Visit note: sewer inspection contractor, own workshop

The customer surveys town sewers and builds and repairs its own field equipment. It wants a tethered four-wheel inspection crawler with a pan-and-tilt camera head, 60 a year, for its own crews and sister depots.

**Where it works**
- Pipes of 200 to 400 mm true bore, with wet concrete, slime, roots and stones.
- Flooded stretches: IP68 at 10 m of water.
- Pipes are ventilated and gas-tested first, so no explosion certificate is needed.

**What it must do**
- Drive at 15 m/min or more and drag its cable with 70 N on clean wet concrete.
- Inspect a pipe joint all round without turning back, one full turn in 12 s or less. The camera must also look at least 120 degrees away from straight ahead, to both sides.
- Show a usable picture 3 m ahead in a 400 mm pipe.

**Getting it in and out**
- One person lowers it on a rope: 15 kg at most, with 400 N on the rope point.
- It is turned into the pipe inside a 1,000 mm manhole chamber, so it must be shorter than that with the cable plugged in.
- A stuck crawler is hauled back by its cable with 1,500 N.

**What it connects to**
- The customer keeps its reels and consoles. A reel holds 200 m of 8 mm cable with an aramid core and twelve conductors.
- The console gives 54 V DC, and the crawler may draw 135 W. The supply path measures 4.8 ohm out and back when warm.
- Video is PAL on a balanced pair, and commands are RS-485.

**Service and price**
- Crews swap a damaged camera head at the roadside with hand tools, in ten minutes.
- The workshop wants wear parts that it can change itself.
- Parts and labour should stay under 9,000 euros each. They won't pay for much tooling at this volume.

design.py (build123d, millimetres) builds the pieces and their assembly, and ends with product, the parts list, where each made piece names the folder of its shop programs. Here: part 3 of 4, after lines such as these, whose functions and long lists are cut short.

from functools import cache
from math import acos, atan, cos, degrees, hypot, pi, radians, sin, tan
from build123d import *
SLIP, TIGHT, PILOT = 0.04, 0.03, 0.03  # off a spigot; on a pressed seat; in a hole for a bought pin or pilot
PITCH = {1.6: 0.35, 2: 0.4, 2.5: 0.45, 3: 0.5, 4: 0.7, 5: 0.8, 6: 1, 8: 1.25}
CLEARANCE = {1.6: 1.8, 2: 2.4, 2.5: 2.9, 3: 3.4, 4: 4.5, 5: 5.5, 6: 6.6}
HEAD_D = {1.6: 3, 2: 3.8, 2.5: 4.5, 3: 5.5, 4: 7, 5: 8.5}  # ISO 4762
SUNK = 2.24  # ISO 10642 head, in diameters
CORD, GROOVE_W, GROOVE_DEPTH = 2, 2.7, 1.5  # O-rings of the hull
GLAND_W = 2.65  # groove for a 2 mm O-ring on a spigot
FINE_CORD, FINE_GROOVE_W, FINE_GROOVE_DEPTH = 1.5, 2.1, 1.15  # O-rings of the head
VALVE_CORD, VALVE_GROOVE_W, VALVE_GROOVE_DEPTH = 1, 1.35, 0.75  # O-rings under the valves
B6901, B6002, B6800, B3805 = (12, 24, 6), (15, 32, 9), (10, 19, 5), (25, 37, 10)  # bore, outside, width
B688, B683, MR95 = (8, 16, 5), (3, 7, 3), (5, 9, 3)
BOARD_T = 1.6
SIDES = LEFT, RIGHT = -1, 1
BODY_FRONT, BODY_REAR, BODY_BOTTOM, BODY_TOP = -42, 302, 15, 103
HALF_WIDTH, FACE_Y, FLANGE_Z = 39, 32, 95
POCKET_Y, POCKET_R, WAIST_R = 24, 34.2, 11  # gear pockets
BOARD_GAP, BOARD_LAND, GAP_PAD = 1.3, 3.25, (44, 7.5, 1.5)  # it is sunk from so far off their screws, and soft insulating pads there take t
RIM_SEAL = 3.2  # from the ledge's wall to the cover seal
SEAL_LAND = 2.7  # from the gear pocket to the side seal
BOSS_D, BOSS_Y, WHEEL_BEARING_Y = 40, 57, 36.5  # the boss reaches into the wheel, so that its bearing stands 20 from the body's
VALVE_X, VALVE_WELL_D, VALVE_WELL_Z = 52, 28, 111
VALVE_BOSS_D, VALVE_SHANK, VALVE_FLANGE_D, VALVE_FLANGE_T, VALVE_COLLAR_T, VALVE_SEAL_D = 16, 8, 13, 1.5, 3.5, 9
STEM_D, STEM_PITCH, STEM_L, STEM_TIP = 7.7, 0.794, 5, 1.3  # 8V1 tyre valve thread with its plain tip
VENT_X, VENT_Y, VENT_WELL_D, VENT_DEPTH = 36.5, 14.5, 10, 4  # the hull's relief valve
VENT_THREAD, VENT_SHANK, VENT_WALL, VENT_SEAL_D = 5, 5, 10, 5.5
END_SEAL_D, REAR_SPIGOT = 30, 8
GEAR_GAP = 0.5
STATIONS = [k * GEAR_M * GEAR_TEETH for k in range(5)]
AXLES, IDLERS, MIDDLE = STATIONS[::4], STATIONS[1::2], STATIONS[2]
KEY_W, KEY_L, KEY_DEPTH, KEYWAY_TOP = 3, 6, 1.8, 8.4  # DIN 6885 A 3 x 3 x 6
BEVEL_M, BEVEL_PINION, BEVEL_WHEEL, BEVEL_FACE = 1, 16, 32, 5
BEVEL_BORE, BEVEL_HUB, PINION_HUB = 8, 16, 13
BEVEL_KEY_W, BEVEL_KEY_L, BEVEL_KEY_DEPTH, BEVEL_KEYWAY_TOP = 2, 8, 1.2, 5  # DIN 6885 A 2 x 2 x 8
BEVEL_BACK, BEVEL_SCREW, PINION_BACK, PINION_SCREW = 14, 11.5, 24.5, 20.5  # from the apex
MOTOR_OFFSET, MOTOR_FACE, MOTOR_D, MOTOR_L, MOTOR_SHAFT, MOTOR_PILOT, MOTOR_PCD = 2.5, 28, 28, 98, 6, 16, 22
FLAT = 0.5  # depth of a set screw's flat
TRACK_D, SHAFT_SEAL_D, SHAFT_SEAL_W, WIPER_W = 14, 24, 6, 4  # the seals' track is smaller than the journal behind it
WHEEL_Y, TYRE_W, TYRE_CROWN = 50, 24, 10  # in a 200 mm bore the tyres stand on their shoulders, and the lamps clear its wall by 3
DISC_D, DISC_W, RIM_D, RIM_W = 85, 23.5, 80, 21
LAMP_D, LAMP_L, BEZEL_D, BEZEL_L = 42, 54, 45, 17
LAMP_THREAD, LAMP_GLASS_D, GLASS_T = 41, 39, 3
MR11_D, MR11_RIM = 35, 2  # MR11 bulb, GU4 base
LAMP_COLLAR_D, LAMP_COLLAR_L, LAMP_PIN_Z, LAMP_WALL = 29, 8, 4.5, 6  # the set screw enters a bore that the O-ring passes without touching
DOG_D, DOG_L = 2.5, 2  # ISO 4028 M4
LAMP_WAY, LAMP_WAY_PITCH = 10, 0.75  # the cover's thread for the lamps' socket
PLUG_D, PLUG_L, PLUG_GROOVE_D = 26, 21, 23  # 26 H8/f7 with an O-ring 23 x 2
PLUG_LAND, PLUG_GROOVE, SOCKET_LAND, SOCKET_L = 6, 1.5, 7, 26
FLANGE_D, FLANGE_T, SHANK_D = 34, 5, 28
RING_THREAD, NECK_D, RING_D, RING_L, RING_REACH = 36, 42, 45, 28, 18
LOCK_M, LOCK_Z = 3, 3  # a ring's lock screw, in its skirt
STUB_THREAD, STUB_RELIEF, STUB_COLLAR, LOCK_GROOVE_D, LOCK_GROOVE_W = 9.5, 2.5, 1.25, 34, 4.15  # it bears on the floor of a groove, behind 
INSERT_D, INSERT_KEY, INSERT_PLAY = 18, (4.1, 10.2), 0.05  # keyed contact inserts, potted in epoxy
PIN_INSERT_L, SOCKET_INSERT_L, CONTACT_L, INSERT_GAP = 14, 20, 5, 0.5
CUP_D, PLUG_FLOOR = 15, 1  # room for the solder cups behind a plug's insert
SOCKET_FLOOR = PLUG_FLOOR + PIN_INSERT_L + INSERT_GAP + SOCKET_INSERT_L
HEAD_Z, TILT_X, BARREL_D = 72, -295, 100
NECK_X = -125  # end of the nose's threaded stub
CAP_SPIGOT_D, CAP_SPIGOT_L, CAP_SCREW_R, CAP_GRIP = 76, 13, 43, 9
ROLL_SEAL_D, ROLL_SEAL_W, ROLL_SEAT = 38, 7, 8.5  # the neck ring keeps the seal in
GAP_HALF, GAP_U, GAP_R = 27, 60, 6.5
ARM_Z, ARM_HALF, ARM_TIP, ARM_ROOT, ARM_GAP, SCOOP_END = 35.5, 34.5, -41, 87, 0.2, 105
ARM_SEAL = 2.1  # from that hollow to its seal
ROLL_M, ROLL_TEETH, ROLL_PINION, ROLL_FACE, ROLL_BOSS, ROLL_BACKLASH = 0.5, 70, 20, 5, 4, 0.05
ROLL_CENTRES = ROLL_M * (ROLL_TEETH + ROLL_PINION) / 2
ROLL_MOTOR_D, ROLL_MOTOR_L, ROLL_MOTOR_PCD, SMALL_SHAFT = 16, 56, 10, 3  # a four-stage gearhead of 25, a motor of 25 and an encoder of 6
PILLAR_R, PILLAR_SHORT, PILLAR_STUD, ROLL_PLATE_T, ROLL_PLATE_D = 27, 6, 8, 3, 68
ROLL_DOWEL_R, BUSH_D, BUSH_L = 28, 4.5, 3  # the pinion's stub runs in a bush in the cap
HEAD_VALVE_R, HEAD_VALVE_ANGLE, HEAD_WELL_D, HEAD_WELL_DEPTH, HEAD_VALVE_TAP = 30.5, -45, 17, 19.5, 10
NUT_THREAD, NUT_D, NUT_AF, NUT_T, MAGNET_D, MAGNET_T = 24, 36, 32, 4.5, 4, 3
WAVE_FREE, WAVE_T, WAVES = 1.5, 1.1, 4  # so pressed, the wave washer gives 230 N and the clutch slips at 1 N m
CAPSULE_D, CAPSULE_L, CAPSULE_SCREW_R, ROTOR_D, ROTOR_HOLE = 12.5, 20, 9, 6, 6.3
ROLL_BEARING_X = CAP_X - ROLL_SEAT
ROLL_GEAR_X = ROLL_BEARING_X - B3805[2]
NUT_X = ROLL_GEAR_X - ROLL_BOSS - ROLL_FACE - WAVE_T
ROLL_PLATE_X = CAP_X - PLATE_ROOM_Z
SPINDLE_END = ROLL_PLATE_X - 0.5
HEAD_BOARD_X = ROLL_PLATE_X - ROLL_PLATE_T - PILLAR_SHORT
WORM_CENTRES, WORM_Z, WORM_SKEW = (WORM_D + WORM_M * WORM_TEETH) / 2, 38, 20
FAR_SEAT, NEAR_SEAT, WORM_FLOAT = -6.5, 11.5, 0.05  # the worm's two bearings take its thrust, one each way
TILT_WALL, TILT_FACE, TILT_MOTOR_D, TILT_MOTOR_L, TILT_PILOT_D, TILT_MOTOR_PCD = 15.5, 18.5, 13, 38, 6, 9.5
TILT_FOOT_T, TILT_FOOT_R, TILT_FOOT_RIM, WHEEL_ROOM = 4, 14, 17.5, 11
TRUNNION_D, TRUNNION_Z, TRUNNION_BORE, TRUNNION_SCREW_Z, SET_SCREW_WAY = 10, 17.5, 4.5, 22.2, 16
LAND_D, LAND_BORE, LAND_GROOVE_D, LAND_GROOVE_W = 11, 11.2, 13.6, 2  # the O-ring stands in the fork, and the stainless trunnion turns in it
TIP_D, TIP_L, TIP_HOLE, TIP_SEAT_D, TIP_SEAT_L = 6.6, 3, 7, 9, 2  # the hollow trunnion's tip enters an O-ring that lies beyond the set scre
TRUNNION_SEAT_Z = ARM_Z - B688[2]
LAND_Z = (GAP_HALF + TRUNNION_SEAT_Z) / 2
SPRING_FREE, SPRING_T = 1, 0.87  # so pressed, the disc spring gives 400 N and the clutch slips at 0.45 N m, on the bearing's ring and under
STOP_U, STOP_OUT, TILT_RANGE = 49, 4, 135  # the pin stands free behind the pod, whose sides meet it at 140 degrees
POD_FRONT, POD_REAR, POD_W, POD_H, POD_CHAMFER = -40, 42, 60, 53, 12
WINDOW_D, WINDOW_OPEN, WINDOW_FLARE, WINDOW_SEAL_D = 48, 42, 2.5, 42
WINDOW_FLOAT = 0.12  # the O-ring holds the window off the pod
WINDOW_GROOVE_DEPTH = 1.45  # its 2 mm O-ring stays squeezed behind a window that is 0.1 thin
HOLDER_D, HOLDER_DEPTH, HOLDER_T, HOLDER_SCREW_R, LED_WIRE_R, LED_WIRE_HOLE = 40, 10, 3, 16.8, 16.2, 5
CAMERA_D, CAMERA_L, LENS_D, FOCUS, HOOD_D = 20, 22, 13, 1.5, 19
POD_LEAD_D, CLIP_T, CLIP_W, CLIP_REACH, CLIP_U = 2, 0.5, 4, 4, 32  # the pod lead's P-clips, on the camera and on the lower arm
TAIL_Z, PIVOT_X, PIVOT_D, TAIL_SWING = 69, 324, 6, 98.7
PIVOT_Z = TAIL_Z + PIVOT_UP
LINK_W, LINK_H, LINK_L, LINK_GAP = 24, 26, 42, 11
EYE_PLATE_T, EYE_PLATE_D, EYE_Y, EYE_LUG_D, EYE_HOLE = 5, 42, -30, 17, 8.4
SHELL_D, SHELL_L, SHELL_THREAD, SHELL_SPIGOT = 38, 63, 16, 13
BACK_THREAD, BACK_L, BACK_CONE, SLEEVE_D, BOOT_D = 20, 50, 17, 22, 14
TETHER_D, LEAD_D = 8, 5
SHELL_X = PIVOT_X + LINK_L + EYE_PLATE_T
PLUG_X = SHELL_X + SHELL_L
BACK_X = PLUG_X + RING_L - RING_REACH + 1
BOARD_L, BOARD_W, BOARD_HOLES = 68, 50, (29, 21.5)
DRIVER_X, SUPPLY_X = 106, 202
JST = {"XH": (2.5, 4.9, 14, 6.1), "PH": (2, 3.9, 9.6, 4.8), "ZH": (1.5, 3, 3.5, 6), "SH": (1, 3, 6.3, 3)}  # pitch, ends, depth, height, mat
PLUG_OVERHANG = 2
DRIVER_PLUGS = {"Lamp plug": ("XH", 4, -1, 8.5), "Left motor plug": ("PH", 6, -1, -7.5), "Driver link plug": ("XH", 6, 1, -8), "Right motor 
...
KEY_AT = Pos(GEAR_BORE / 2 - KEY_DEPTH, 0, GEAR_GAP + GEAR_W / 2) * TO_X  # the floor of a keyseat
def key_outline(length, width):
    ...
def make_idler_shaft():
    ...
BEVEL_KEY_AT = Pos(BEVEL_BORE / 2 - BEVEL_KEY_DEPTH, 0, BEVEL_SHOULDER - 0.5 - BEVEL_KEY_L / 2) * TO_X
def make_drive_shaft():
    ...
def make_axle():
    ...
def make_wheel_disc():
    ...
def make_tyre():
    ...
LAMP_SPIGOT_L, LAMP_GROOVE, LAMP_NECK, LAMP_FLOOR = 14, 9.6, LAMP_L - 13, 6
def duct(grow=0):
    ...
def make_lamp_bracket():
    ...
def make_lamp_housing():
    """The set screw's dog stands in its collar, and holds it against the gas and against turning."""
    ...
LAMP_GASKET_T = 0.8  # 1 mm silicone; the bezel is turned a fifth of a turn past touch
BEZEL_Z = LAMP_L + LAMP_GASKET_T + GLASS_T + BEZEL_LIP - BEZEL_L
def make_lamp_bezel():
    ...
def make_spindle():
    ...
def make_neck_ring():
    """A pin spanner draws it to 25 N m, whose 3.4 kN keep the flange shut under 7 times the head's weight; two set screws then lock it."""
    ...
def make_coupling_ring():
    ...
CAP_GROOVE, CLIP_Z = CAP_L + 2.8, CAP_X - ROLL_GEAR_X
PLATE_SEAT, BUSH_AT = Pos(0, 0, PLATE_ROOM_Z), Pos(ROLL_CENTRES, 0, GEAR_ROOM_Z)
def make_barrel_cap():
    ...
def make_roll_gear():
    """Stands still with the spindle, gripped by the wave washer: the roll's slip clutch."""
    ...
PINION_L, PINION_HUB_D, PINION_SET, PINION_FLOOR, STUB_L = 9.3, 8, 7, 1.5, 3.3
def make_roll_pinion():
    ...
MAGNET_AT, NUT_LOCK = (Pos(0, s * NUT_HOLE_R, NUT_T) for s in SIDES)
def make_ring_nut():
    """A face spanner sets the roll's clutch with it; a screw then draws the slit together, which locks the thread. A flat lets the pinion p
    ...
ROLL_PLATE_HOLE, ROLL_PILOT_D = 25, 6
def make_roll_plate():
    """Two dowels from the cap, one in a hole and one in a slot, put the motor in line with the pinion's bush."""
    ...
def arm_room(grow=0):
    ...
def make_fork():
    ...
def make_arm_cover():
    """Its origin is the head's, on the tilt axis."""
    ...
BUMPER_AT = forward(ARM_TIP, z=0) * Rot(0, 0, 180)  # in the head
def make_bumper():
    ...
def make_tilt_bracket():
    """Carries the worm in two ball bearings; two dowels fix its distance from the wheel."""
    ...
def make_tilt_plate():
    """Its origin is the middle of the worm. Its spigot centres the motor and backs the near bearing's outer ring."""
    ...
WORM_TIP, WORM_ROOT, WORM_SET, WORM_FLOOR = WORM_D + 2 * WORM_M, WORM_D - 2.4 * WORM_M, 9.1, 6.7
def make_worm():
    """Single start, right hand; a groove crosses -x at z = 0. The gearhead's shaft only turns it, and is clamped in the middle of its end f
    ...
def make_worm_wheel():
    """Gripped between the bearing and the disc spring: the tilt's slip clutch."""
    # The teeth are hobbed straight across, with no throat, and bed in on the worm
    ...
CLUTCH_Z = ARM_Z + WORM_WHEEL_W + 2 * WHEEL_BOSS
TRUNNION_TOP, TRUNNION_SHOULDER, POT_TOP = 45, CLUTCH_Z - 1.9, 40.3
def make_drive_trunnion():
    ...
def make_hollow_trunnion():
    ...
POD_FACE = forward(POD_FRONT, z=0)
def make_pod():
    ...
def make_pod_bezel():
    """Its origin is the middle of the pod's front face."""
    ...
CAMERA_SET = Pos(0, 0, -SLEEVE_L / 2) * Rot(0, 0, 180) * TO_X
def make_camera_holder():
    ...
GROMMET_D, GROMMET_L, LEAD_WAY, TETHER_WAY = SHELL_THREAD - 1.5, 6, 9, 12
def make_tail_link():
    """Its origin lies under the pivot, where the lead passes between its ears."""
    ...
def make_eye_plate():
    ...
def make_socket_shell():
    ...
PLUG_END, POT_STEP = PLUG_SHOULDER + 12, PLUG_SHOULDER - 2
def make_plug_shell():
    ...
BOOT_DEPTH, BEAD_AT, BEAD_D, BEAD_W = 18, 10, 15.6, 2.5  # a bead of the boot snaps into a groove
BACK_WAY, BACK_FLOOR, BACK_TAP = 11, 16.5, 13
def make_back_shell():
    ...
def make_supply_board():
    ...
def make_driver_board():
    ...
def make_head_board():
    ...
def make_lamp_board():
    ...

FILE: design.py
# ================================================================ bought parts
def hexagon(across_flats):
    return outline(*((across_flats / 2 / cos(pi / 6) * cos(k * pi / 3), across_flats / 2 / cos(pi / 6) * sin(k * pi / 3)) for k in range(6)))


@cache
def make_cap_screw(m, length):
    with BuildPart() as screw:
        revolve(section((0, -length), (m, -length, 0.12 * m), (m, 0), (HEAD_D[m], 0), (HEAD_D[m], m, 0.09 * m), (0, m)))
        pocket(hexagon({1.6: 1.5, 2: 1.5, 2.5: 2, 3: 2.5, 4: 3, 5: 4}[m]), Pos(0, 0, m), 0.55 * m)
    return screw.part


@cache
def make_sunk_screw(m, length):
    with BuildPart() as screw:
        revolve(section((0, -length), (m, -length, 0.1 * m), (m, (m - SUNK * m) / 2), (SUNK * m, 0), (0, 0)))
        pocket(hexagon({2: 1.3, 3: 2, 4: 2.5, 6: 4}[m]), Location(), 0.44 * m)
    return screw.part

@cache
def make_set_screw(m, length):
    with BuildPart() as screw:
        revolve(section((0, -length), (m, -length, 0.12 * m), (m, 0), (0, 0)))
        pocket(hexagon({2: 0.9, 3: 1.5, 4: 2}[m]), Location(), 0.39 * length)
    return screw.part


def make_dog_screw(m, length):
    with BuildPart() as screw:
        revolve(section((0, -length), (DOG_D, -length), (DOG_D, DOG_L - length), (m, DOG_L - length + (m - DOG_D) / 2), (m, 0), (0, 0)))
        pocket(hexagon(m / 2), Location(), 2.5)
    return screw.part


@cache
def make_round(bore, outside, length, edge=0):
    """Dowels, washers, glasses and magnets."""
    with BuildPart() as piece:
        revolve(ring(bore, outside, 0, length, edge))
    return piece.part


def make_dowel(d, length):
    return make_round(0, d, length, 0.1 * d)


def make_nut(m, across_flats, high):
    with BuildPart() as nut:
        extrude(hexagon(across_flats), high)
        revolve(section((m, 0), (across_flats, 0), (1.2 * across_flats, 0.1 * across_flats), (1.2 * across_flats, high - 0.1 * across_flats), (across_flats, high), (m, high)), mode=Mode.INTERSECT)
    return nut.part


def make_lock_nut():
    """ISO 7040 M8."""
    with BuildPart() as nut:
        add(make_nut(8, 13, 6.8))
        revolve(section((8, 6.8), (12.2, 6.8), (12.2, 9.2, 0.9), (8, 9.2)))
    return nut.part


@cache
def make_bearing_rings(bore, outside, width):
    race = bore + 0.32 * (outside - bore)
    with BuildPart() as inner:
        revolve(section((bore, 0, 0.2), (race, 0), (race, width), (bore, width, 0.2)))
    with BuildPart() as outer:
        revolve(section((race + 0.4, 0), (outside, 0, 0.3), (outside, width, 0.3), (race + 0.4, width)))
    return inner.part, outer.part


@cache
def make_o_ring(bore, cord):
    with BuildPart() as seal:
        Torus((bore + cord) / 2, cord / 2)
    return seal.part


def make_cord_seal(path, cord):
    wire = path.outer_wire()
    with BuildPart() as seal:
        add(Solid.sweep(Face(Wire.make_circle(cord / 2, Plane(wire @ 0, z_dir=wire % 0))), wire))
    return seal.part


@cache
def make_lip_seal(shaft, outside, width):
    """Its lip looks along +z, to the side whose pressure it holds."""
    with BuildPart() as seal:
        revolve(section((shaft + 0.6, 0), (outside + 0.2, 0, 0.5), (outside + 0.2, width), (outside - 2.4, width), (outside - 2.4, 1.4), (shaft + 3, 1.4), (shaft + 2.4, width - 0.5), (shaft + 0.6, width - 0.5),
                        (shaft - 0.3, width - 1.4), (shaft - 0.3, width - 2)))
    return seal.part


def make_duo_seal(shaft, outside, width):
    """Two lips back to back: one holds the gas, the other the water."""
    with BuildPart() as seal:
        half = make_lip_seal(shaft, outside, width / 2)
        add([Pos(0, 0, width / 2) * turn * half for turn in (Location(), FLIP)])
    return seal.part


def make_wave_washer(bore, outside, thick):
    """At its free height, about the gap that it is pressed into, which begins at z = 0."""
    swing, middle, count = (WAVE_FREE - thick) / 2, (WAVE_T - thick) / 2, 8 * WAVES
    with BuildPart() as washer:
        rims = [Edge.make_spline([(d / 2 * cos(a), d / 2 * sin(a), middle + swing * cos(WAVES * a)) for a in (2 * pi * k / count for k in range(count))], periodic=True, parameters=range(count + 1))
                for d in (bore, outside)]
        add(Solid.extrude(Face.make_surface_from_curves(*rims), (0, 0, thick)))
    return washer.part


def make_disc_spring(bore, outside, thick):
    """At its free height, about the gap that it is pressed into, which begins at z = 0."""
    low, high = (SPRING_T - SPRING_FREE) / 2, (SPRING_T + SPRING_FREE) / 2
    with BuildPart() as spring:
        revolve(section((outside, low), (outside, low + thick), (bore, high), (bore, high - thick)))
    return spring.part


def make_circlip(bore, outside, lugs, thick):
    """Its two lugs reach to the third diameter."""
    arc, lug = 335, 20
    with BuildPart() as clip:
        revolve(ring(bore, outside, 0, thick), revolution_arc=arc)
        for start in (0, arc - lug):
            revolve(Rot(0, 0, start) * ring(min(bore, lugs), max(outside, lugs), 0, thick), revolution_arc=lug)
    return clip.part


def make_key(length, width):
    with BuildPart() as key:
        extrude(key_outline(length, width), width)
    return key.part


def make_pillar(length):
    with BuildPart() as pillar:
        extrude(hexagon(5), length)
        revolve(section((0, -PILLAR_STUD), (3, -PILLAR_STUD, 0.3), (3, 0), (0, 0)))
        drilled([Pos(0, 0, length)], 3, 0, -4.8)
    return pillar.part


def make_gearmotor(d, length, pilot, shaft, m, holes):
    """The case: its face is z = 0, with the pilot below it; gearhead, motor and encoder stand on it."""
    with BuildPart() as case:
        revolve(section((shaft, -1.5), (pilot, -1.5, 0.3), (pilot, 0), (d, 0, 0.3), (d, 0.38 * length), (d - 1, 0.38 * length), (d - 1, 0.88 * length), (d, 0.88 * length), (d, length, 0.5),
                        (0, length), (0, 6), (shaft, 6)))
        drilled(holes, m, 0, 2 * m)
    return case.part


def make_motor_shaft(d, length):
    """It points to -z, and has a flat toward +y."""
    with BuildPart() as shaft:
        revolve(section((0, -length), (d - 0.02, -length, 0.3), (d - 0.02, 5.9), (0, 5.9)))
        block(-d, d, d / 2 - FLAT, d, -length, -2.5, Mode.SUBTRACT)
    return shaft.part


def make_bevel_gear(teeth, mate, bore, hub, back, turn, m, set_screw, keyway=False):
    """Straight bevel gear with its apex at the origin; a tooth stands at turn degrees, the set screw enters from +y, and a keyway lies toward -x."""
    cone, r, a = atan(teeth / mate), BEVEL_M * teeth / 2, BEVEL_M * mate / 2
    small = 1 - BEVEL_FACE / hypot(r, a)
    spot = lambda h: (r + h * cos(cone), a - h * sin(cone))  # h above the pitch cone, at the large end
    (tip_r, tip_z), (heel_r, heel_z), (root_r, root_z) = spot(0.9 * BEVEL_M), spot(-1.8 * BEVEL_M), spot(-1.25 * BEVEL_M)
    middle = Vector(r, 0, a)

    def flank(h, way):
        angle = way * (pi / teeth - half_tooth(BEVEL_M, teeth / cos(cone), r / cos(cone) + h, 0.12) / cos(cone))
        ray = Vector(spot(h)[0] * cos(angle), spot(h)[0] * sin(angle), spot(h)[1])
        return ray * (middle.dot(middle) / ray.dot(middle))

    def gap(scale):
        p = {way: [flank(h * BEVEL_M, way) * scale for h in (-1.25, -0.5, 0.3, 1.1)] for way in SIDES}
        edges = [edge for q in p.values() for edge in (Edge.make_line(*q[:2]), Edge.make_three_point_arc(*q[1:]))]
        return Wire([*edges, Edge.make_line(p[-1][0], p[1][0]), Edge.make_line(p[-1][3], p[1][3])])

    cutter = Solid.make_loft([gap(small - 0.1), gap(1.03)], ruled=True)
    with BuildPart() as gear:
        front = (root_z + 0.1) * small
        revolve(section((bore, front), (2 * (root_r - 0.2) * small, front), (2 * tip_r * small, tip_z * small), (2 * tip_r, tip_z), (2 * heel_r, heel_z), (hub, heel_z), (hub, back, 0.3), (bore, back, 0.3)))
        add([Rot(0, 0, turn + 360 * (k + 0.5) / teeth) * cutter for k in range(teeth)], mode=Mode.SUBTRACT)
        drilled([Pos(0, 0, set_screw) * TO_Y], m, hub / 2, 0)
        if keyway:
            block(-BEVEL_KEYWAY_TOP, 0, -BEVEL_KEY_W / 2, BEVEL_KEY_W / 2, 0, back, Mode.SUBTRACT)
    return gear.part


CONTACTS = circle_of(5.8, 9, -90) + circle_of(2.2, 3, -90)


def make_pin_insert():
    """Its face is z = 0, and its pins point to -z."""
    with BuildPart() as insert:
        extrude(keyed(INSERT_D, INSERT_KEY, -INSERT_PLAY), PIN_INSERT_L)
        add([place * Solid.revolve(section((0, -CONTACT_L), (1, -CONTACT_L, 0.3), (1, 0), (0, 0)), 360, Axis.Z) for place in CONTACTS])
    return insert.part


def make_socket_insert():
    """Its face is z = 0. Its nose enters the other half without touching, and a funnel leads each pin into its floating contact."""
    nose = PLUG_L - PLUG_FLOOR - PIN_INSERT_L
    with BuildPart() as insert:
        extrude(Pos(0, 0, -SOCKET_INSERT_L) * keyed(INSERT_D, INSERT_KEY, -INSERT_PLAY), SOCKET_INSERT_L - nose)
        revolve(section((0, -nose), (INSERT_D - 0.6, -nose), (INSERT_D - 0.6, 0, 0.5), (0, 0)))
        seat(CONTACTS, 1.05, CONTACT_L + 1, 0.5)
    return insert.part


def make_cover_socket():
    """It is screwed into the cover from below, up to its hexagon."""
    with BuildPart() as socket:
        extrude(hexagon(12), -2)
        revolve(section((0, 0), (LAMP_WAY, 0), (LAMP_WAY, 7, 0.4), (6.5, 7), (6.5, 2), (0, 2)))
    return socket.part


COVER_PLUG_TOP = 22


def make_cover_plug():
    with BuildPart() as plug:
        revolve(section((0, 2), (6.52, 2, 0.4), (6.52, 7), (8.5, 7), (8.5, COVER_PLUG_TOP, 0.5), (0, COVER_PLUG_TOP)))
    return plug.part


def make_slip_ring():
    with BuildPart() as stator:
        revolve(section((0, -CAPSULE_L), (CAPSULE_D, -CAPSULE_L, 0.5), (CAPSULE_D, 0), (23, 0), (23, 2), (ROTOR_D + 0.1, 2), (ROTOR_D + 0.1, -12), (0, -12)))
        drilled(CAPSULE_SCREWS, CLEARANCE[2], 2, 0)
    return stator.part


def make_potentiometer():
    """Its origin is the head's; it stands on the arm, over the bearing."""
    with BuildPart() as case:
        extrude(Pos(0, 0, ARM_Z) * rounded(-3, 3, -15, 15, 2.9), 1.5)
        revolve(ring(0, 19, ARM_Z, POT_TOP))
        drilled([Location()], 14.6, ARM_Z + 1.2, ARM_Z)  # room for the circlip's lugs
        drilled([Location()], 11.1, POT_TOP, ARM_Z)
        drilled(POT_SCREWS, CLEARANCE[2], 0, -1.5)
    return case.part


def camera_header(ways, wall=0, start=0, end=-PLUG_OVERHANG):
    """A JST SH header whose plug's mouth is the origin; less its wall, the room for that plug."""
    pitch, ends, depth, high = JST["SH"]
    half = (pitch * (ways - 1) + ends) / 2 - wall
    return Pos(start - depth, -half, wall) * Solid.make_box(depth + end - start, 2 * half, high - 2 * wall)


def make_camera():
    """Its back has two headers, and a thread for the lead's clip."""
    with BuildPart() as camera:
        revolve(section((0, -CAMERA_L), (CAMERA_D, -CAMERA_L, 0.5), (CAMERA_D, 0, 0.3), (LENS_D + 0.1, 0), (LENS_D + 0.1, -6 - FOCUS), (0, -6 - FOCUS)))
        for ways, x, y in CAMERA_PLUGS.values():
            with Locations(CAMERA_BACK * Pos(x, y)):
                add(camera_header(ways))
                add(camera_header(ways, 0.5, 1), mode=Mode.SUBTRACT)
        tapped([CAMERA_CLIP * CLIP_SCREW], *CLIP_TAP)
    return camera.part


def make_camera_plug(ways):
    with BuildPart() as plug:
        add(camera_header(ways, 0.49, 1, 0))
    return plug.part


def make_lead_clip():
    """A P-clip; the lead runs through it along x, and its two tabs lie toward -y."""
    middle = CLIP_T + POD_LEAD_D / 2
    with BuildPart() as clip:
        with BuildSketch(Plane.YZ):
            add(outline((-CLIP_REACH - CLIP_W / 2, 0), (0, 0), (0, 2 * CLIP_T), (-CLIP_REACH - CLIP_W / 2, 2 * CLIP_T)))
            with Locations((0, middle)):
                Circle(middle)
                Circle(POD_LEAD_D / 2, mode=Mode.SUBTRACT)
        extrude(amount=CLIP_W / 2, both=True)
        drilled([CLIP_SCREW], 2.2, 0, -2 * CLIP_T)
    return clip.part


def make_gap_pad():
    long, wide, thick = GAP_PAD
    with BuildPart() as pad:
        block(-long / 2, long / 2, -wide / 2, wide / 2, 0, thick)
    return pad.part


def make_lens():
    with BuildPart() as lens:
        revolve(section((0, -6), (LENS_D, -6), (LENS_D, 7.5, 0.5), (10, 7.5), (8, 6.3), (0, 6.9)))
    return lens.part


def make_bulb():
    """MR11: the front of its rim is z = 0."""
    with BuildPart() as bulb:
        revolve(section((0, -28), (10, -28), (10, -19), (21, -14), (29, -7.5), (32, -MR11_RIM), (MR11_D, -MR11_RIM), (MR11_D, 0), (30, 0), (27, -7), (19, -13), (5, -16), (5, -7, 1), (0, -7)))
        with Locations(*circle_of(2, 2, z=-28)):
            Cylinder(0.5, 6, align=(Align.CENTER, Align.CENTER, Align.MAX))
    return bulb.part


def make_bulb_socket():
    with BuildPart() as socket:
        revolve(ring(0, 17, -37, -28, 0.8))
        drilled(circle_of(2, 2), 1, -28, -35)
    return socket.part


def valve_groove(seal_d):
    """For the O-ring under a valve's head."""
    middle = seal_d + VALVE_CORD
    return ring(middle - VALVE_GROOVE_W, middle + VALVE_GROOVE_W, 0, VALVE_GROOVE_DEPTH)


def make_fill_valve():
    """M8 x 1 below its flange, the 8V1 stem above its hexagon."""
    top = VALVE_COLLAR_T + STEM_L
    with BuildPart() as valve:
        extrude(hexagon(11), VALVE_COLLAR_T)
        revolve(section((3, -VALVE_SHANK), (8, -VALVE_SHANK, 0.6), (8, 0), (VALVE_FLANGE_D, 0), (VALVE_FLANGE_D, VALVE_FLANGE_T), (STEM_D, VALVE_FLANGE_T), (STEM_D, top - STEM_TIP),
                        (6.5, top - STEM_TIP), (6.5, top), (5, top), (5, top - 1.5), (0, top - 1.5), (0, -3), (3, -3)))
        revolve(valve_groove(VALVE_SEAL_D), mode=Mode.SUBTRACT)
    return valve.part


def make_relief_valve():
    """The underside of its head is z = 0; it blows off through its key's socket."""
    with BuildPart() as valve:
        revolve(section((2, -VENT_SHANK), (VENT_THREAD, -VENT_SHANK, 0.5), (VENT_THREAD, 0), (9, 0), (9, VENT_DEPTH, 0.5), (0, VENT_DEPTH), (0, -3), (2, -3)))
        revolve(valve_groove(VENT_SEAL_D), mode=Mode.SUBTRACT)
        pocket(hexagon(3), Pos(0, 0, VENT_DEPTH), 2)
    return valve.part


def make_gland():
    with BuildPart() as gland:
        revolve(section((6.5, -8), (12, -8), (12, 7), (16.7, 7), (16.7, 17), (12, 22), (6.5, 22)))
        extrude(hexagon(15), 3.5)
        drilled([Location()], 6.5, 22, -8)
    return gland.part


def make_eye_bolt():
    """DIN 444 M8 x 40: the end of its shank is z = 0."""
    with BuildPart() as bolt:
        revolve(section((0, 0), (8, 0, 0.8), (8, 34), (0, 34)))
        revolve(Pos(0, 0, 40) * TO_Y * ring(8, 18, -4.5, 4.5, 1.5), Axis((0, 0, 40), (0, 1, 0)))
    return bolt.part


def make_boot():
    with BuildPart() as boot:
        revolve(section((TETHER_D, -BOOT_DEPTH), (BOOT_D + 0.4, -BOOT_DEPTH, 0.8), (BOOT_D + 0.4, -BEAD_AT - BEAD_W), (BEAD_D, -BEAD_AT - 1), (BEAD_D, -BEAD_AT), (BOOT_D + 0.4, -BEAD_AT),
                        (BOOT_D + 0.4, 0), (18, 0), (16, 5, 1), (TETHER_D, 5)))
    return boot.part


def make_grommet(bore, outside, thick, sleeve_d, sleeve_l):
    """Its thick end is squeezed on the cable; the flared sleeve, along -z, lines the hole behind it."""
    with BuildPart() as grommet:
        revolve(section((bore, -sleeve_l, 1), (sleeve_d, -sleeve_l), (sleeve_d, 0), (outside, 0), (outside, thick), (bore, thick)))
    return grommet.part


def make_potting():
    """Cast round the tether's fanned aramid core; it bears on the plug shell's step and takes the pull."""
    wide, narrow, start, end = CUP_D - 0.05, TETHER_WAY - 0.05, -PLUG_FLOOR, PLUG_END - 0.5
    with BuildPart() as potting:
        revolve(section((TETHER_D, start), (wide, start), (wide, POT_STEP), (narrow, POT_STEP + 0.9), (narrow, end), (TETHER_D, end)))
    return potting.part


@cache
def make_board_plug(family, ways):
    """A JST header with its keyed plug in it; the lead leaves XH and PH along +x, and ZH along +z."""
    pitch, ends, depth, high = JST[family]
    half = (pitch * (ways - 1) + ends) / 2
    with BuildPart() as plug:
        if family == "ZH":
            block(-half, half, -depth / 2, depth / 2, 0, high - 1.5)
            block(0.3 - half, half - 0.3, 0.3 - depth / 2, depth / 2 - 0.7, 0, high)
        else:
            block(-depth, -PLUG_OVERHANG, -half, half, 0, high)
            block(-depth / 2, 0, 0.5 - half, half - 0.5, 0.6, high - 0.6)
            block(-depth / 2, -0.5, -1, 1, 0.6, high + 0.4)
    return plug.part


def edge_plug(end, y):
    """The place of a plug's mouth at an end of a hull board."""
    return Pos(end * (BOARD_L / 2 + PLUG_OVERHANG), y, BOARD_T) * Rot(0, 0, 90 - 90 * end)


PLUG_AT = {name: BOARD_AT[x] * edge_plug(*plug[2:]) for x, plugs in ((DRIVER_X, DRIVER_PLUGS), (SUPPLY_X, SUPPLY_PLUGS)) for name, plug in plugs.items()}
PLUG_AT |= {name: forward(HEAD_BOARD_X) * Pos(x, y, BOARD_T) * Rot(0, 0, turn) for name, (ways, x, y, turn) in HEAD_PLUGS.items()}
PLUG_AT["Spindle plug"] = rearward(SPINDLE_END + CAPSULE_L, z=HEAD_Z)
PLUG_AT |= {name: HEAD_AT * HOLDER_AT * CAMERA_BACK * Pos(x, y) for name, (ways, x, y) in CAMERA_PLUGS.items()}
PLUG_KIND = {name: plug[:2] for name, plug in (DRIVER_PLUGS | SUPPLY_PLUGS).items()} | {name: ("ZH", plug[0]) for name, plug in HEAD_PLUGS.items()} | {"Spindle plug": ("ZH", 6)}
PLUG_KIND |= {name: ("SH", plug[0]) for name, plug in CAMERA_PLUGS.items()}


# ================================================================ assembly
if __name__ == "__main__":
    hubs = [(x, s) for s in SIDES for x in AXLES]
    axle_bearings, wheel_bearings = ([across(x, y, s) for x, s in hubs] for y in (POCKET_Y - B6901[2], WHEEL_BEARING_Y))
    idler_bearings = [across(x, y, s) for s in SIDES for x in STATIONS[1:4] for y in (POCKET_Y - B6800[2], FACE_Y)]
    bevel_wheels = [across(MIDDLE, MOTOR_OFFSET, s) * Rot(0, 0, 180) for s in SIDES]
    apexes, arms = list(APEX_AT.values()), on(HEAD_AT, ARMS)
    plugs, turned = [forward(NECK_X), rearward(PLUG_X)], Rot(0, 180, 0)
    pin_faces = [plugs[0] * Pos(0, 0, -PLUG_FLOOR - PIN_INSERT_L), plugs[1] * Pos(0, 0, PIN_INSERT_L - SOCKET_FLOOR) * turned]
    tilt_bracket, vent_seats = HEAD_AT * SKEW, [VENT_AT, HEAD_AT * HEAD_VENT_AT]
    roll_plate, worm, holder = forward(ROLL_PLATE_X), HEAD_AT * WORM_AT, HEAD_AT * HOLDER_AT
    roll_motor, roll_pinion = roll_plate * Pos(ROLL_CENTRES, 0, ROLL_PLATE_T), forward(ROLL_GEAR_X - ROLL_BOSS, ROLL_CENTRES)
    eye = rearward(PIVOT_X + LINK_L, EYE_Y)
    valve_seats = [Pos(VALVE_X, 0, VALVE_WELL_Z), CAP_AT * HEAD_WELL * Pos(0, 0, -HEAD_WELL_DEPTH)]
    sunk = CORD / 2 - GROOVE_DEPTH  # middle of a cord above the face of its groove
    fine_sunk, valve_sunk = FINE_CORD / 2 - FINE_GROOVE_DEPTH, VALVE_CORD / 2 - VALVE_GROOVE_DEPTH
    neck_ring, coupling_ring = forward(NECK_X + RING_REACH), rearward(PLUG_X - RING_REACH)
    lead_clips = [holder * CAMERA_CLIP, arms[1] * ARM_CLIP]

    spur_gear, axle, idler_shaft, drive_shaft, key = make_spur_gear(), make_axle(), make_idler_shaft(), make_drive_shaft(), make_key(KEY_L, KEY_W)
    bevel_key, dog_screw, relief_valve = make_key(BEVEL_KEY_L, BEVEL_KEY_W), make_dog_screw(4, LAMP_WALL + DOG_L), make_relief_valve()
    disc, tyre, guard, bracket = make_wheel_disc(), make_tyre(), make_side_guard(), make_motor_bracket()
    drive_motor, drive_output = make_gearmotor(MOTOR_D, MOTOR_L, MOTOR_PILOT, MOTOR_SHAFT, 3, circle_of(MOTOR_PCD / 2, 4, 45)), make_motor_shaft(MOTOR_SHAFT, 16)
    bevel_pinion = make_bevel_gear(BEVEL_PINION, BEVEL_WHEEL, MOTOR_SHAFT, PINION_HUB, PINION_BACK, 180 / BEVEL_PINION, 4, PINION_SCREW)
    bevel_wheel = make_bevel_gear(BEVEL_WHEEL, BEVEL_PINION, BEVEL_BORE, BEVEL_HUB, BEVEL_BACK, 0, 3, BEVEL_SCREW, keyway=True)
    side_seal, arm_seal = make_cord_seal(gear_room(SEAL_LAND), CORD), make_cord_seal(arm_room(ARM_SEAL), FINE_CORD)
    lamp_housing, lamp_bezel, bulb, bulb_socket = make_lamp_housing(), make_lamp_bezel(), make_bulb(), make_bulb_socket()
    pin_insert, socket_insert, arm_cover, bumper = make_pin_insert(), make_socket_insert(), make_arm_cover(), make_bumper()
    short_pillar, fill_valve, valve_cap, gap_pad, lead_clip = make_pillar(PILLAR_SHORT), make_fill_valve(), make_valve_cap(), make_gap_pad(), make_lead_clip()
    board_plug = lambda name: PLUG_AT[name] * make_board_plug(*PLUG_KIND[name])

    assembly = Compound(children=[
        Location() * make_body(),  # Body-1
        PLATE_AT[LEFT] * make_left_plate(),  # Left side plate-1
        PLATE_AT[RIGHT] * make_right_plate(),  # Right side plate-1
        *[PLATE_AT[s] * Pos(0, 0, -s * sunk) * side_seal for s in SIDES],  # Side seal
        *[place * make_sunk_screw(4, 16) for s in SIDES for place in SIDE_SCREWS[s] + TAIL_SCREWS[s]],  # Side screw
        *[place * Pos(0, 0, -6) * make_dowel(4, 10) for s in SIDES for place in DOWELS[s]],  # Side dowel
        *[GUARD_AT[s] * guard for s in SIDES],  # Side guard
        *[place * make_cap_screw(4, 16) for s in SIDES for place in GUARD_SCREWS[s]],  # Guard screw
        COVER_AT * make_top_cover(),  # Top cover-1
        COVER_AT * Pos(0, 0, sunk) * make_cord_seal(ledge(RIM_SEAL), CORD),  # Cover seal-1
        *[place * make_cap_screw(4, 12) for place in COVER_SCREWS],  # Cover screw
        *[place * Pos(0, 0, -valve_sunk) * make_o_ring(VALVE_SEAL_D, VALVE_CORD) for place in valve_seats],  # Fill seal
        *[place * fill_valve for place in valve_seats],  # Fill valve
        *[place * Pos(0, 0, VALVE_COLLAR_T) * valve_cap for place in valve_seats],  # Valve cap
        *[place * Pos(0, 0, -valve_sunk) * make_o_ring(VENT_SEAL_D, VALVE_CORD) for place in vent_seats],  # Relief seal
        *[place * relief_valve for place in vent_seats],  # Relief valve
        NOSE_AT * make_nose(),  # Nose-1
        *[place * make_cap_screw(5, 40) for place in FRONT_SCREWS],  # Nose screw
        REAR_AT * make_rear_block(),  # Rear block-1
        *[place * make_cap_screw(5, 20) for place in REAR_SCREWS],  # Rear screw
        *[place * Pos(0, 0, -sunk) * make_o_ring(END_SEAL_D, CORD) for place in (NOSE_AT, rearward(BODY_REAR))],  # End seal
        GLAND_AT * make_round(12, 16, 1.2),  # Gland seal-1
        GLAND_AT * Pos(0, 0, 1) * make_gland(),  # Gland-1

        *[place * bracket for place in apexes],  # Motor bracket
        *[place * make_cap_screw(4, 12) for apex in apexes for place in on(apex, FOOT_SCREWS)],  # Bracket screw
        *[place * Pos(0, 0, -5) * make_dowel(3, 8) for apex in apexes for place in on(apex, FOOT_DOWELS)],  # Bracket dowel
        *[place * Pos(0, 0, MOTOR_FACE) * drive_motor for place in apexes],  # Drive motor
        *[place * Pos(0, 0, MOTOR_FACE) * drive_output for place in apexes],  # Drive motor shaft
        *[place * make_sunk_screw(3, 8) for apex in apexes for place in on(apex, MOTOR_SCREWS)],  # Motor screw
        *[place * bevel_pinion for place in apexes],  # Bevel pinion
        *[place * Pos(0, MOTOR_SHAFT / 2 - FLAT + 4, PINION_SCREW) * TO_Y * make_set_screw(4, 4) for place in apexes],  # Pinion set screw
        *[place * bevel_wheel for place in bevel_wheels],  # Bevel wheel
        *[place * Pos(0, BEVEL_HUB / 2, BEVEL_SCREW) * TO_Y * make_set_screw(3, 4) for place in bevel_wheels],  # Bevel set screw
        *[across(MIDDLE, POCKET_Y, s) * BEVEL_KEY_AT * bevel_key for s in SIDES],  # Bevel key
        *[across(MIDDLE, POCKET_Y, s) * drive_shaft for s in SIDES],  # Drive shaft
        *[across(x, POCKET_Y, s) * idler_shaft for s in SIDES for x in IDLERS],  # Idler shaft
        *[across(x, POCKET_Y, s) * axle for x, s in hubs],  # Axle
        *[across(x, POCKET_Y + GEAR_GAP, s) * spur_gear for s in SIDES for x in STATIONS],  # Spur gear
        *[across(x, POCKET_Y, s) * KEY_AT * key for s in SIDES for x in STATIONS[::2]],  # Key
        *[place * make_bearing_rings(*B6901)[0] for place in axle_bearings],  # Axle bearing inner
        *[place * make_bearing_rings(*B6901)[1] for place in axle_bearings],  # Axle bearing outer
        *[place * make_bearing_rings(*B6002)[0] for place in wheel_bearings],  # Wheel bearing inner
        *[place * make_bearing_rings(*B6002)[1] for place in wheel_bearings],  # Wheel bearing outer
        *[place * make_bearing_rings(*B6800)[0] for place in idler_bearings],  # Idler bearing inner
        *[place * make_bearing_rings(*B6800)[1] for place in idler_bearings],  # Idler bearing outer
        *[across(x, BOSS_Y - WIPER_W, s) * FLIP * make_lip_seal(TRACK_D, SHAFT_SEAL_D, SHAFT_SEAL_W) for x, s in hubs],  # Axle seal
        *[across(x, BOSS_Y - WIPER_W, s) * make_lip_seal(TRACK_D, SHAFT_SEAL_D, WIPER_W) for x, s in hubs],  # Wiper
        *[across(x, WHEEL_Y, s) * disc for x, s in hubs],  # Wheel disc
        *[across(x, WHEEL_Y, s) * tyre for x, s in hubs],  # Tyre
        *[across(x, WHEEL_Y + DISC_W, s) * make_sunk_screw(6, 16) for x, s in hubs],  # Wheel screw

        *[place * gap_pad for place in GAP_PADS],  # Gap pad
        BOARD_AT[DRIVER_X] * make_driver_board(),  # Driver board-1
        BOARD_AT[SUPPLY_X] * make_supply_board(),  # Supply board-1
        *[place * make_cap_screw(3, 6) for board in BOARD_AT.values() for place in on(board, BOARD_SCREWS)],  # Board screw
        board_plug("Lamp plug"),  # Lamp plug-1
        board_plug("Left motor plug"),  # Left motor plug-1
        board_plug("Right motor plug"),  # Right motor plug-1
        board_plug("Driver link plug"),  # Driver link plug-1
        board_plug("Supply link plug"),  # Supply link plug-1
        board_plug("Head lead plug"),  # Head lead plug-1
        board_plug("Tail lead plug"),  # Tail lead plug-1

        POST_AT * make_lamp_bracket(),  # Lamp bracket-1
        POST_AT * Pos(0, 0, -sunk) * make_cord_seal(duct(SEAL_LAND), CORD),  # Duct seal-1
        *[place * make_cap_screw(4, 12) for place in on(POST_AT, POST_SCREWS)],  # Lamp bracket screw
        POST_AT * POST_BOLT * make_cap_screw(4, 40),  # Lamp bracket bolt-1
        LAMP_SOCKET_AT * make_cover_socket(),  # Cover socket-1
        LAMP_SOCKET_AT * make_cover_plug(),  # Cover plug-1
        *[place * dog_screw for place in on(POST_AT, LAMP_SET_SCREWS)],  # Lamp set screw
        *[place * lamp_housing for place in HOUSING_AT],  # Lamp housing
        *[place * Pos(0, 0, -LAMP_GROOVE - GLAND_W / 2) * make_o_ring(PLUG_GROOVE_D, CORD) for place in LAMP_AT],  # Lamp O-ring

        *[place * Pos(0, 0, LAMP_L) * bulb for place in LAMP_AT],  # Bulb
        *[place * Pos(0, 0, LAMP_L) * bulb_socket for place in LAMP_AT],  # Bulb socket
        *[place * Pos(0, 0, LAMP_L) * make_round(MR11_D - 2, LAMP_GLASS_D, 1) for place in LAMP_AT],  # Lamp gasket
        *[place * Pos(0, 0, LAMP_L + LAMP_GASKET_T) * make_round(0, LAMP_GLASS_D, GLASS_T, 0.3) for place in LAMP_AT],  # Lamp glass
        *[place * Pos(0, 0, BEZEL_Z) * lamp_bezel for place in LAMP_AT],  # Lamp bezel

        neck_ring * make_neck_ring(),  # Neck ring-1
        *[neck_ring * place * Pos(0, 0, LOCK_GROOVE_D / 2 + 4) * make_set_screw(LOCK_M, 4) for place in NECK_LOCKS],  # Neck lock screw
        coupling_ring * make_coupling_ring(),  # Coupling ring-1
        coupling_ring * TAIL_LOCK * Pos(0, 0, LOCK_GROOVE_D / 2 + 6) * make_cap_screw(LOCK_M, 6),  # Coupling lock screw-1
        *[place * pin_insert for place in pin_faces],  # Pin insert
        *[place * Pos(0, 0, -INSERT_GAP) * socket_insert for place in pin_faces],  # Socket insert
        *[place * Pos(0, 0, -PLUG_GROOVE - GLAND_W / 2) * make_o_ring(PLUG_GROOVE_D, CORD) for place in plugs],  # Plug O-ring

        forward(NECK_X) * make_spindle(),  # Spindle-1
        CAP_AT * make_barrel_cap(),  # Barrel cap-1
        CAP_AT * Pos(0, 0, CAP_GROOVE + GLAND_W / 2) * make_o_ring(CAP_SPIGOT_D - 3, CORD),  # Cap O-ring-1
        *[place * make_cap_screw(4, 16) for place in on(CAP_AT, CAP_SCREWS)],  # Cap screw
        CAP_AT * CAP_DOWEL_AT * Pos(0, 0, -10) * make_dowel(4, 16),  # Cap dowel-1
        CAP_AT * make_duo_seal(SHANK_D, ROLL_SEAL_D, ROLL_SEAL_W),  # Roll seal-1
        forward(ROLL_BEARING_X) * make_bearing_rings(*B3805)[0],  # Roll bearing inner-1
        forward(ROLL_BEARING_X) * make_bearing_rings(*B3805)[1],  # Roll bearing outer-1
        forward(ROLL_GEAR_X) * make_circlip(32, 38.9, 28.2, 1.5),  # Roll circlip-1
        forward(ROLL_GEAR_X) * Rot(0, 0, 180 / ROLL_TEETH) * make_roll_gear(),  # Roll gear-1
        forward(NUT_X + WAVE_T) * make_wave_washer(24.2, 31, 0.5),  # Roll wave washer-1
        forward(NUT_X) * make_ring_nut(),  # Ring nut-1
        forward(NUT_X) * MAGNET_AT * Pos(0, 0, -MAGNET_T) * make_round(0, MAGNET_D, MAGNET_T, 0.2),  # Magnet-1
        forward(NUT_X) * NUT_LOCK * make_sunk_screw(2, 4),  # Ring nut screw-1
        forward(SPINDLE_END) * make_slip_ring(),  # Slip ring-1
        forward(SPINDLE_END + 11.9) * make_round(0, ROTOR_D, 23.4, 0.3),  # Slip ring rotor-1
        *[place * make_cap_screw(2, 6) for place in on(forward(SPINDLE_END - 2), CAPSULE_SCREWS)],  # Slip ring screw
        board_plug("Spindle plug"),  # Spindle plug-1
        *[place * Pos(0, 0, -FOOT_DOWEL[1]) * make_dowel(3, 8) for place in on(roll_plate, ROLL_DOWELS)],  # Roll dowel
        CAP_AT * BUSH_AT * FLIP * make_round(SMALL_SHAFT, BUSH_D + TIGHT, BUSH_L, 0.2),  # Pinion bush-1
        roll_plate * make_roll_plate(),  # Roll motor plate-1
        roll_motor * make_gearmotor(ROLL_MOTOR_D, ROLL_MOTOR_L, ROLL_PILOT_D, SMALL_SHAFT, 2, circle_of(ROLL_MOTOR_PCD / 2, 2, 90)),  # Roll motor-1
        roll_motor * Rot(0, 0, -90) * make_motor_shaft(SMALL_SHAFT, 12),  # Roll motor shaft-1
        *[place * make_cap_screw(2, 6) for place in on(roll_plate, ROLL_MOTOR_SCREWS)],  # Roll motor screw
        roll_pinion * make_roll_pinion(),  # Roll pinion-1
        roll_pinion * Pos(SMALL_SHAFT / 2 - FLAT + 3, 0, PINION_SET) * TO_X * make_set_screw(3, 3),  # Roll set screw-1
        *[place * short_pillar for place in on(forward(ROLL_PLATE_X - ROLL_PLATE_T), PILLARS)],  # Short pillar
        forward(HEAD_BOARD_X) * make_head_board(),  # Head board-1
        *[place * make_cap_screw(3, 5) for place in on(forward(HEAD_BOARD_X - BOARD_T), PILLARS)],  # Head board screw
        board_plug("Slip ring plug"),  # Slip ring plug-1
        board_plug("Roll plug"),  # Roll plug-1
        board_plug("Tilt plug"),  # Tilt plug-1
        board_plug("Pod plug"),  # Pod plug-1
        board_plug("Angle plug"),  # Angle plug-1

        HEAD_AT * make_fork(),  # Fork-1
        *[arm * arm_cover for arm in arms],  # Arm cover
        *[arm * Pos(0, 0, ARM_Z + fine_sunk) * arm_seal for arm in arms],  # Arm seal
        *[place * make_cap_screw(3, 12) for arm in arms for place in on(arm, ARM_COVER_SCREWS)],  # Arm screw
        *[arm * BUMPER_AT * bumper for arm in arms],  # Bumper
        *[place * make_cap_screw(3, 16) for arm in arms for place in on(arm, BUMPER_SCREWS)],  # Bumper screw
        HEAD_AT * make_drive_trunnion(),  # Drive trunnion-1
        HEAD_AT * Rot(0, 180, 0) * make_hollow_trunnion(),  # Hollow trunnion-1
        *[arm * Pos(0, 0, LAND_Z) * make_o_ring(LAND_D, FINE_CORD) for arm in arms],  # Trunnion O-ring
        arms[1] * Pos(0, 0, TRUNNION_Z - TIP_SEAT_L / 2) * make_o_ring(6.5, FINE_CORD),  # Pod O-ring-1
        *[HEAD_AT * place * Pos(0, 0, TRUNNION_D / 2 - FLAT + 8 - POD_W / 2) * make_set_screw(3, 8) for place in TRUNNION_SCREWS],  # Trunnion set screw
        *[arm * Pos(0, 0, TRUNNION_SEAT_Z) * make_bearing_rings(*B688)[0] for arm in arms],  # Tilt bearing inner
        *[arm * Pos(0, 0, TRUNNION_SEAT_Z) * make_bearing_rings(*B688)[1] for arm in arms],  # Tilt bearing outer
        HEAD_AT * Pos(0, 0, ARM_Z) * Rot(0, 0, 90 - WORM_SKEW) * make_worm_wheel(),  # Worm wheel-1
        HEAD_AT * Pos(0, 0, CLUTCH_Z) * make_disc_spring(6.2, 12.5, 0.7),  # Tilt disc spring-1
        HEAD_AT * Pos(0, 0, CLUTCH_Z + SPRING_T) * make_nut(6, 10, 3),  # Clutch nut-1
        tilt_bracket * make_tilt_bracket(),  # Tilt bracket-1
        *[place * make_cap_screw(2.5, 8) for place in on(tilt_bracket, TILT_SCREWS)],  # Tilt bracket screw
        *[place * FLIP * make_dowel(2.5, TILT_FOOT_T + TILT_DOWEL[1]) for place in on(tilt_bracket, TILT_DOWELS)],  # Tilt dowel
        worm * Pos(0, 0, FAR_SEAT - B683[2]) * make_bearing_rings(*B683)[0],  # Far worm bearing inner-1
        worm * Pos(0, 0, FAR_SEAT - B683[2]) * make_bearing_rings(*B683)[1],  # Far worm bearing outer-1
        worm * Pos(0, 0, NEAR_SEAT) * make_bearing_rings(*MR95)[0],  # Near worm bearing inner-1
        worm * Pos(0, 0, NEAR_SEAT) * make_bearing_rings(*MR95)[1],  # Near worm bearing outer-1
        worm * make_tilt_plate(),  # Tilt motor plate-1
        *[place * make_cap_screw(2, 6) for place in on(worm, TILT_PLATE_SCREWS)],  # Tilt plate screw
        worm * Pos(0, 0, TILT_FACE) * make_gearmotor(TILT_MOTOR_D, TILT_MOTOR_L, TILT_PILOT_D, SMALL_SHAFT, 1.6, circle_of(TILT_MOTOR_PCD / 2, 2)),  # Tilt motor-1
        worm * Pos(0, 0, TILT_FACE) * make_motor_shaft(SMALL_SHAFT, 11),  # Tilt motor shaft-1
        *[place * make_cap_screw(1.6, 4) for place in on(worm, TILT_MOTOR_SCREWS)],  # Tilt motor screw
        worm * make_worm(),  # Worm-1
        worm * Pos(0, SMALL_SHAFT / 2 - FLAT + 3, WORM_SET) * TO_Y * make_set_screw(2, 3),  # Worm set screw-1
        arms[1] * Pos(0, 0, ARM_Z) * make_circlip(7.6, 10.4, 13.6, 0.8),  # Tilt circlip-1
        arms[1] * make_potentiometer(),  # Potentiometer-1
        arms[1] * Pos(0, 0, ARM_Z + 1.3) * make_round(B688[0] - 0.05, 11, POT_TOP - ARM_Z - 1.3),  # Potentiometer rotor-1
        *[place * make_cap_screw(2, 5) for place in on(arms[1], POT_SCREWS)],  # Potentiometer screw
        arms[1] * STOP_PIN * Pos(0, 0, GAP_HALF - STOP_OUT - ARM_Z) * make_dowel(3, 12),  # Stop pin-1

        HEAD_AT * make_pod(),  # Pod-1
        HEAD_AT * POD_FACE * make_pod_bezel(),  # Pod bezel-1
        *[place * make_cap_screw(3, 25) for place in on(HEAD_AT, BEZEL_SCREWS)],  # Bezel screw
        HEAD_AT * POD_FACE * Pos(0, 0, WINDOW_FLOAT) * make_round(0, WINDOW_D, GLASS_T, 0.3),  # Window-1
        HEAD_AT * POD_FACE * Pos(0, 0, CORD / 2 - WINDOW_GROOVE_DEPTH) * make_o_ring(WINDOW_SEAL_D, CORD),  # Window O-ring-1
        holder * make_camera_holder(),  # Camera holder-1
        holder * make_camera(),  # Camera-1
        holder * make_lens(),  # Lens-1
        PLUG_AT["Camera plug"] * make_camera_plug(CAMERA_PLUGS["Camera plug"][0]),  # Camera plug-1
        PLUG_AT["Ring plug"] * make_camera_plug(CAMERA_PLUGS["Ring plug"][0]),  # Ring plug-1
        *[place * lead_clip for place in lead_clips],  # Lead clip
        *[place * CLIP_SCREW * make_cap_screw(2, 4) for place in lead_clips],  # Lead clip screw
        holder * CAMERA_SET * Pos(0, 0, CAMERA_D / 2 + 3) * make_set_screw(3, 3),  # Camera set screw-1
        holder * Pos(0, 0, HOLDER_T) * make_lamp_board(),  # Lamp board-1
        *[place * make_cap_screw(2, 8) for place in on(holder, HOLDER_SCREWS)],  # Holder screw

        LINK_AT * make_tail_link(),  # Tail link-1
        *[across(PIVOT_X, FACE_Y - 26, s, PIVOT_Z) * make_dowel(PIVOT_D, 26) for s in SIDES],  # Pivot pin
        rearward(PIVOT_X + LINK_L - SHELL_SPIGOT - GROMMET_L) * make_grommet(LEAD_D, GROMMET_D, GROMMET_L + 1, LEAD_WAY, 6),  # Lead grommet-1
        rearward(PIVOT_X + LINK_L) * make_eye_plate(),  # Eye plate-1
        eye * Pos(0, 0, -10.5) * make_eye_bolt(),  # Eye bolt-1
        eye * Pos(0, 0, EYE_PLATE_T) * Rot(0, 0, 30) * make_nut(8, 13, 4),  # Eye nut-1
        eye * FLIP * Rot(0, 0, 30) * make_lock_nut(),  # Eye lock nut-1
        rearward(SHELL_X) * make_socket_shell(),  # Socket shell-1
        rearward(PLUG_X) * make_plug_shell(),  # Plug shell-1
        rearward(PLUG_X) * make_potting(),  # Tether potting-1
        forward(BACK_X + BACK_FLOOR, z=TAIL_Z) * make_grommet(TETHER_D, BACK_THREAD - 2, 5.5, BACK_WAY, 15),  # Tether grommet-1
        rearward(BACK_X) * make_back_shell(),  # Back shell-1
        rearward(BACK_X + BACK_L) * make_boot(),  # Tether boot-1
    ])

    # ============================================================ pieces
    ALU, STAINLESS, HARDENING = "aluminium 6061-T6", "stainless steel 316", "stainless steel 420"
    PALE, DARK, BLACK, BRIGHT = "aluminium", "#55565c anodised aluminium", "#17171a anodised aluminium", "stainless steel"

    def thread(male, d, pitch, z0, z1, x=0, y=0):
        return {"male": male, "d": d, "pitch": pitch, "from": [x, y, z0], "to": [x, y, z1]}

    def made(name, material, finish, **more):
        return {name: {"folder": name.lower().replace(" ", "_"), "material": material, "finish": finish, **more}}

    def bought(names, what, finish=None, material=None, grams=None, **more):
        given = {"bought": what, "finish": finish, "material": material, "grams": grams, **more}
        return {name: {k: v for k, v in given.items() if v is not None} for name in names.split(", ")}

    def motor_threads(m, pcd, count, start):
        return [thread(False, m, PITCH[m], 0, 2 * m, p.position.X, p.position.Y) for p in circle_of(pcd / 2, count, start)]

    def set_thread(m, z, bore, hub):
        return [{"male": False, "d": m, "pitch": PITCH[m], "from": [0, hub / 2, z], "to": [0, bore / 2, z]}]

    DRIVE_MOTOR = "brushed DC gear motor 24 V 20 W, 28 mm, planetary 58:1 with its output in two ball bearings, with encoder"
    ROLL_MOTOR = "brushed DC gear motor 24 V 3 W, 16 mm, 56 long, planetary 285:1, with encoder"
    TILT_MOTOR = "brushed DC gear motor 24 V 1.5 W, 13 mm, planetary 67:1"
    CAMERA = "colour CCD camera module 12 V 1.5 W, PAL, 4 mm f/1.2 lens with focus motor"
    SLIP_RING, POT = "capsule slip ring 12.5 mm, 6 ways, 2 A", "hollow-shaft potentiometer 10 k, 8 mm bore"
    NBR = dict(finish="black rubber", material="rubber NBR")
    pieces = {}
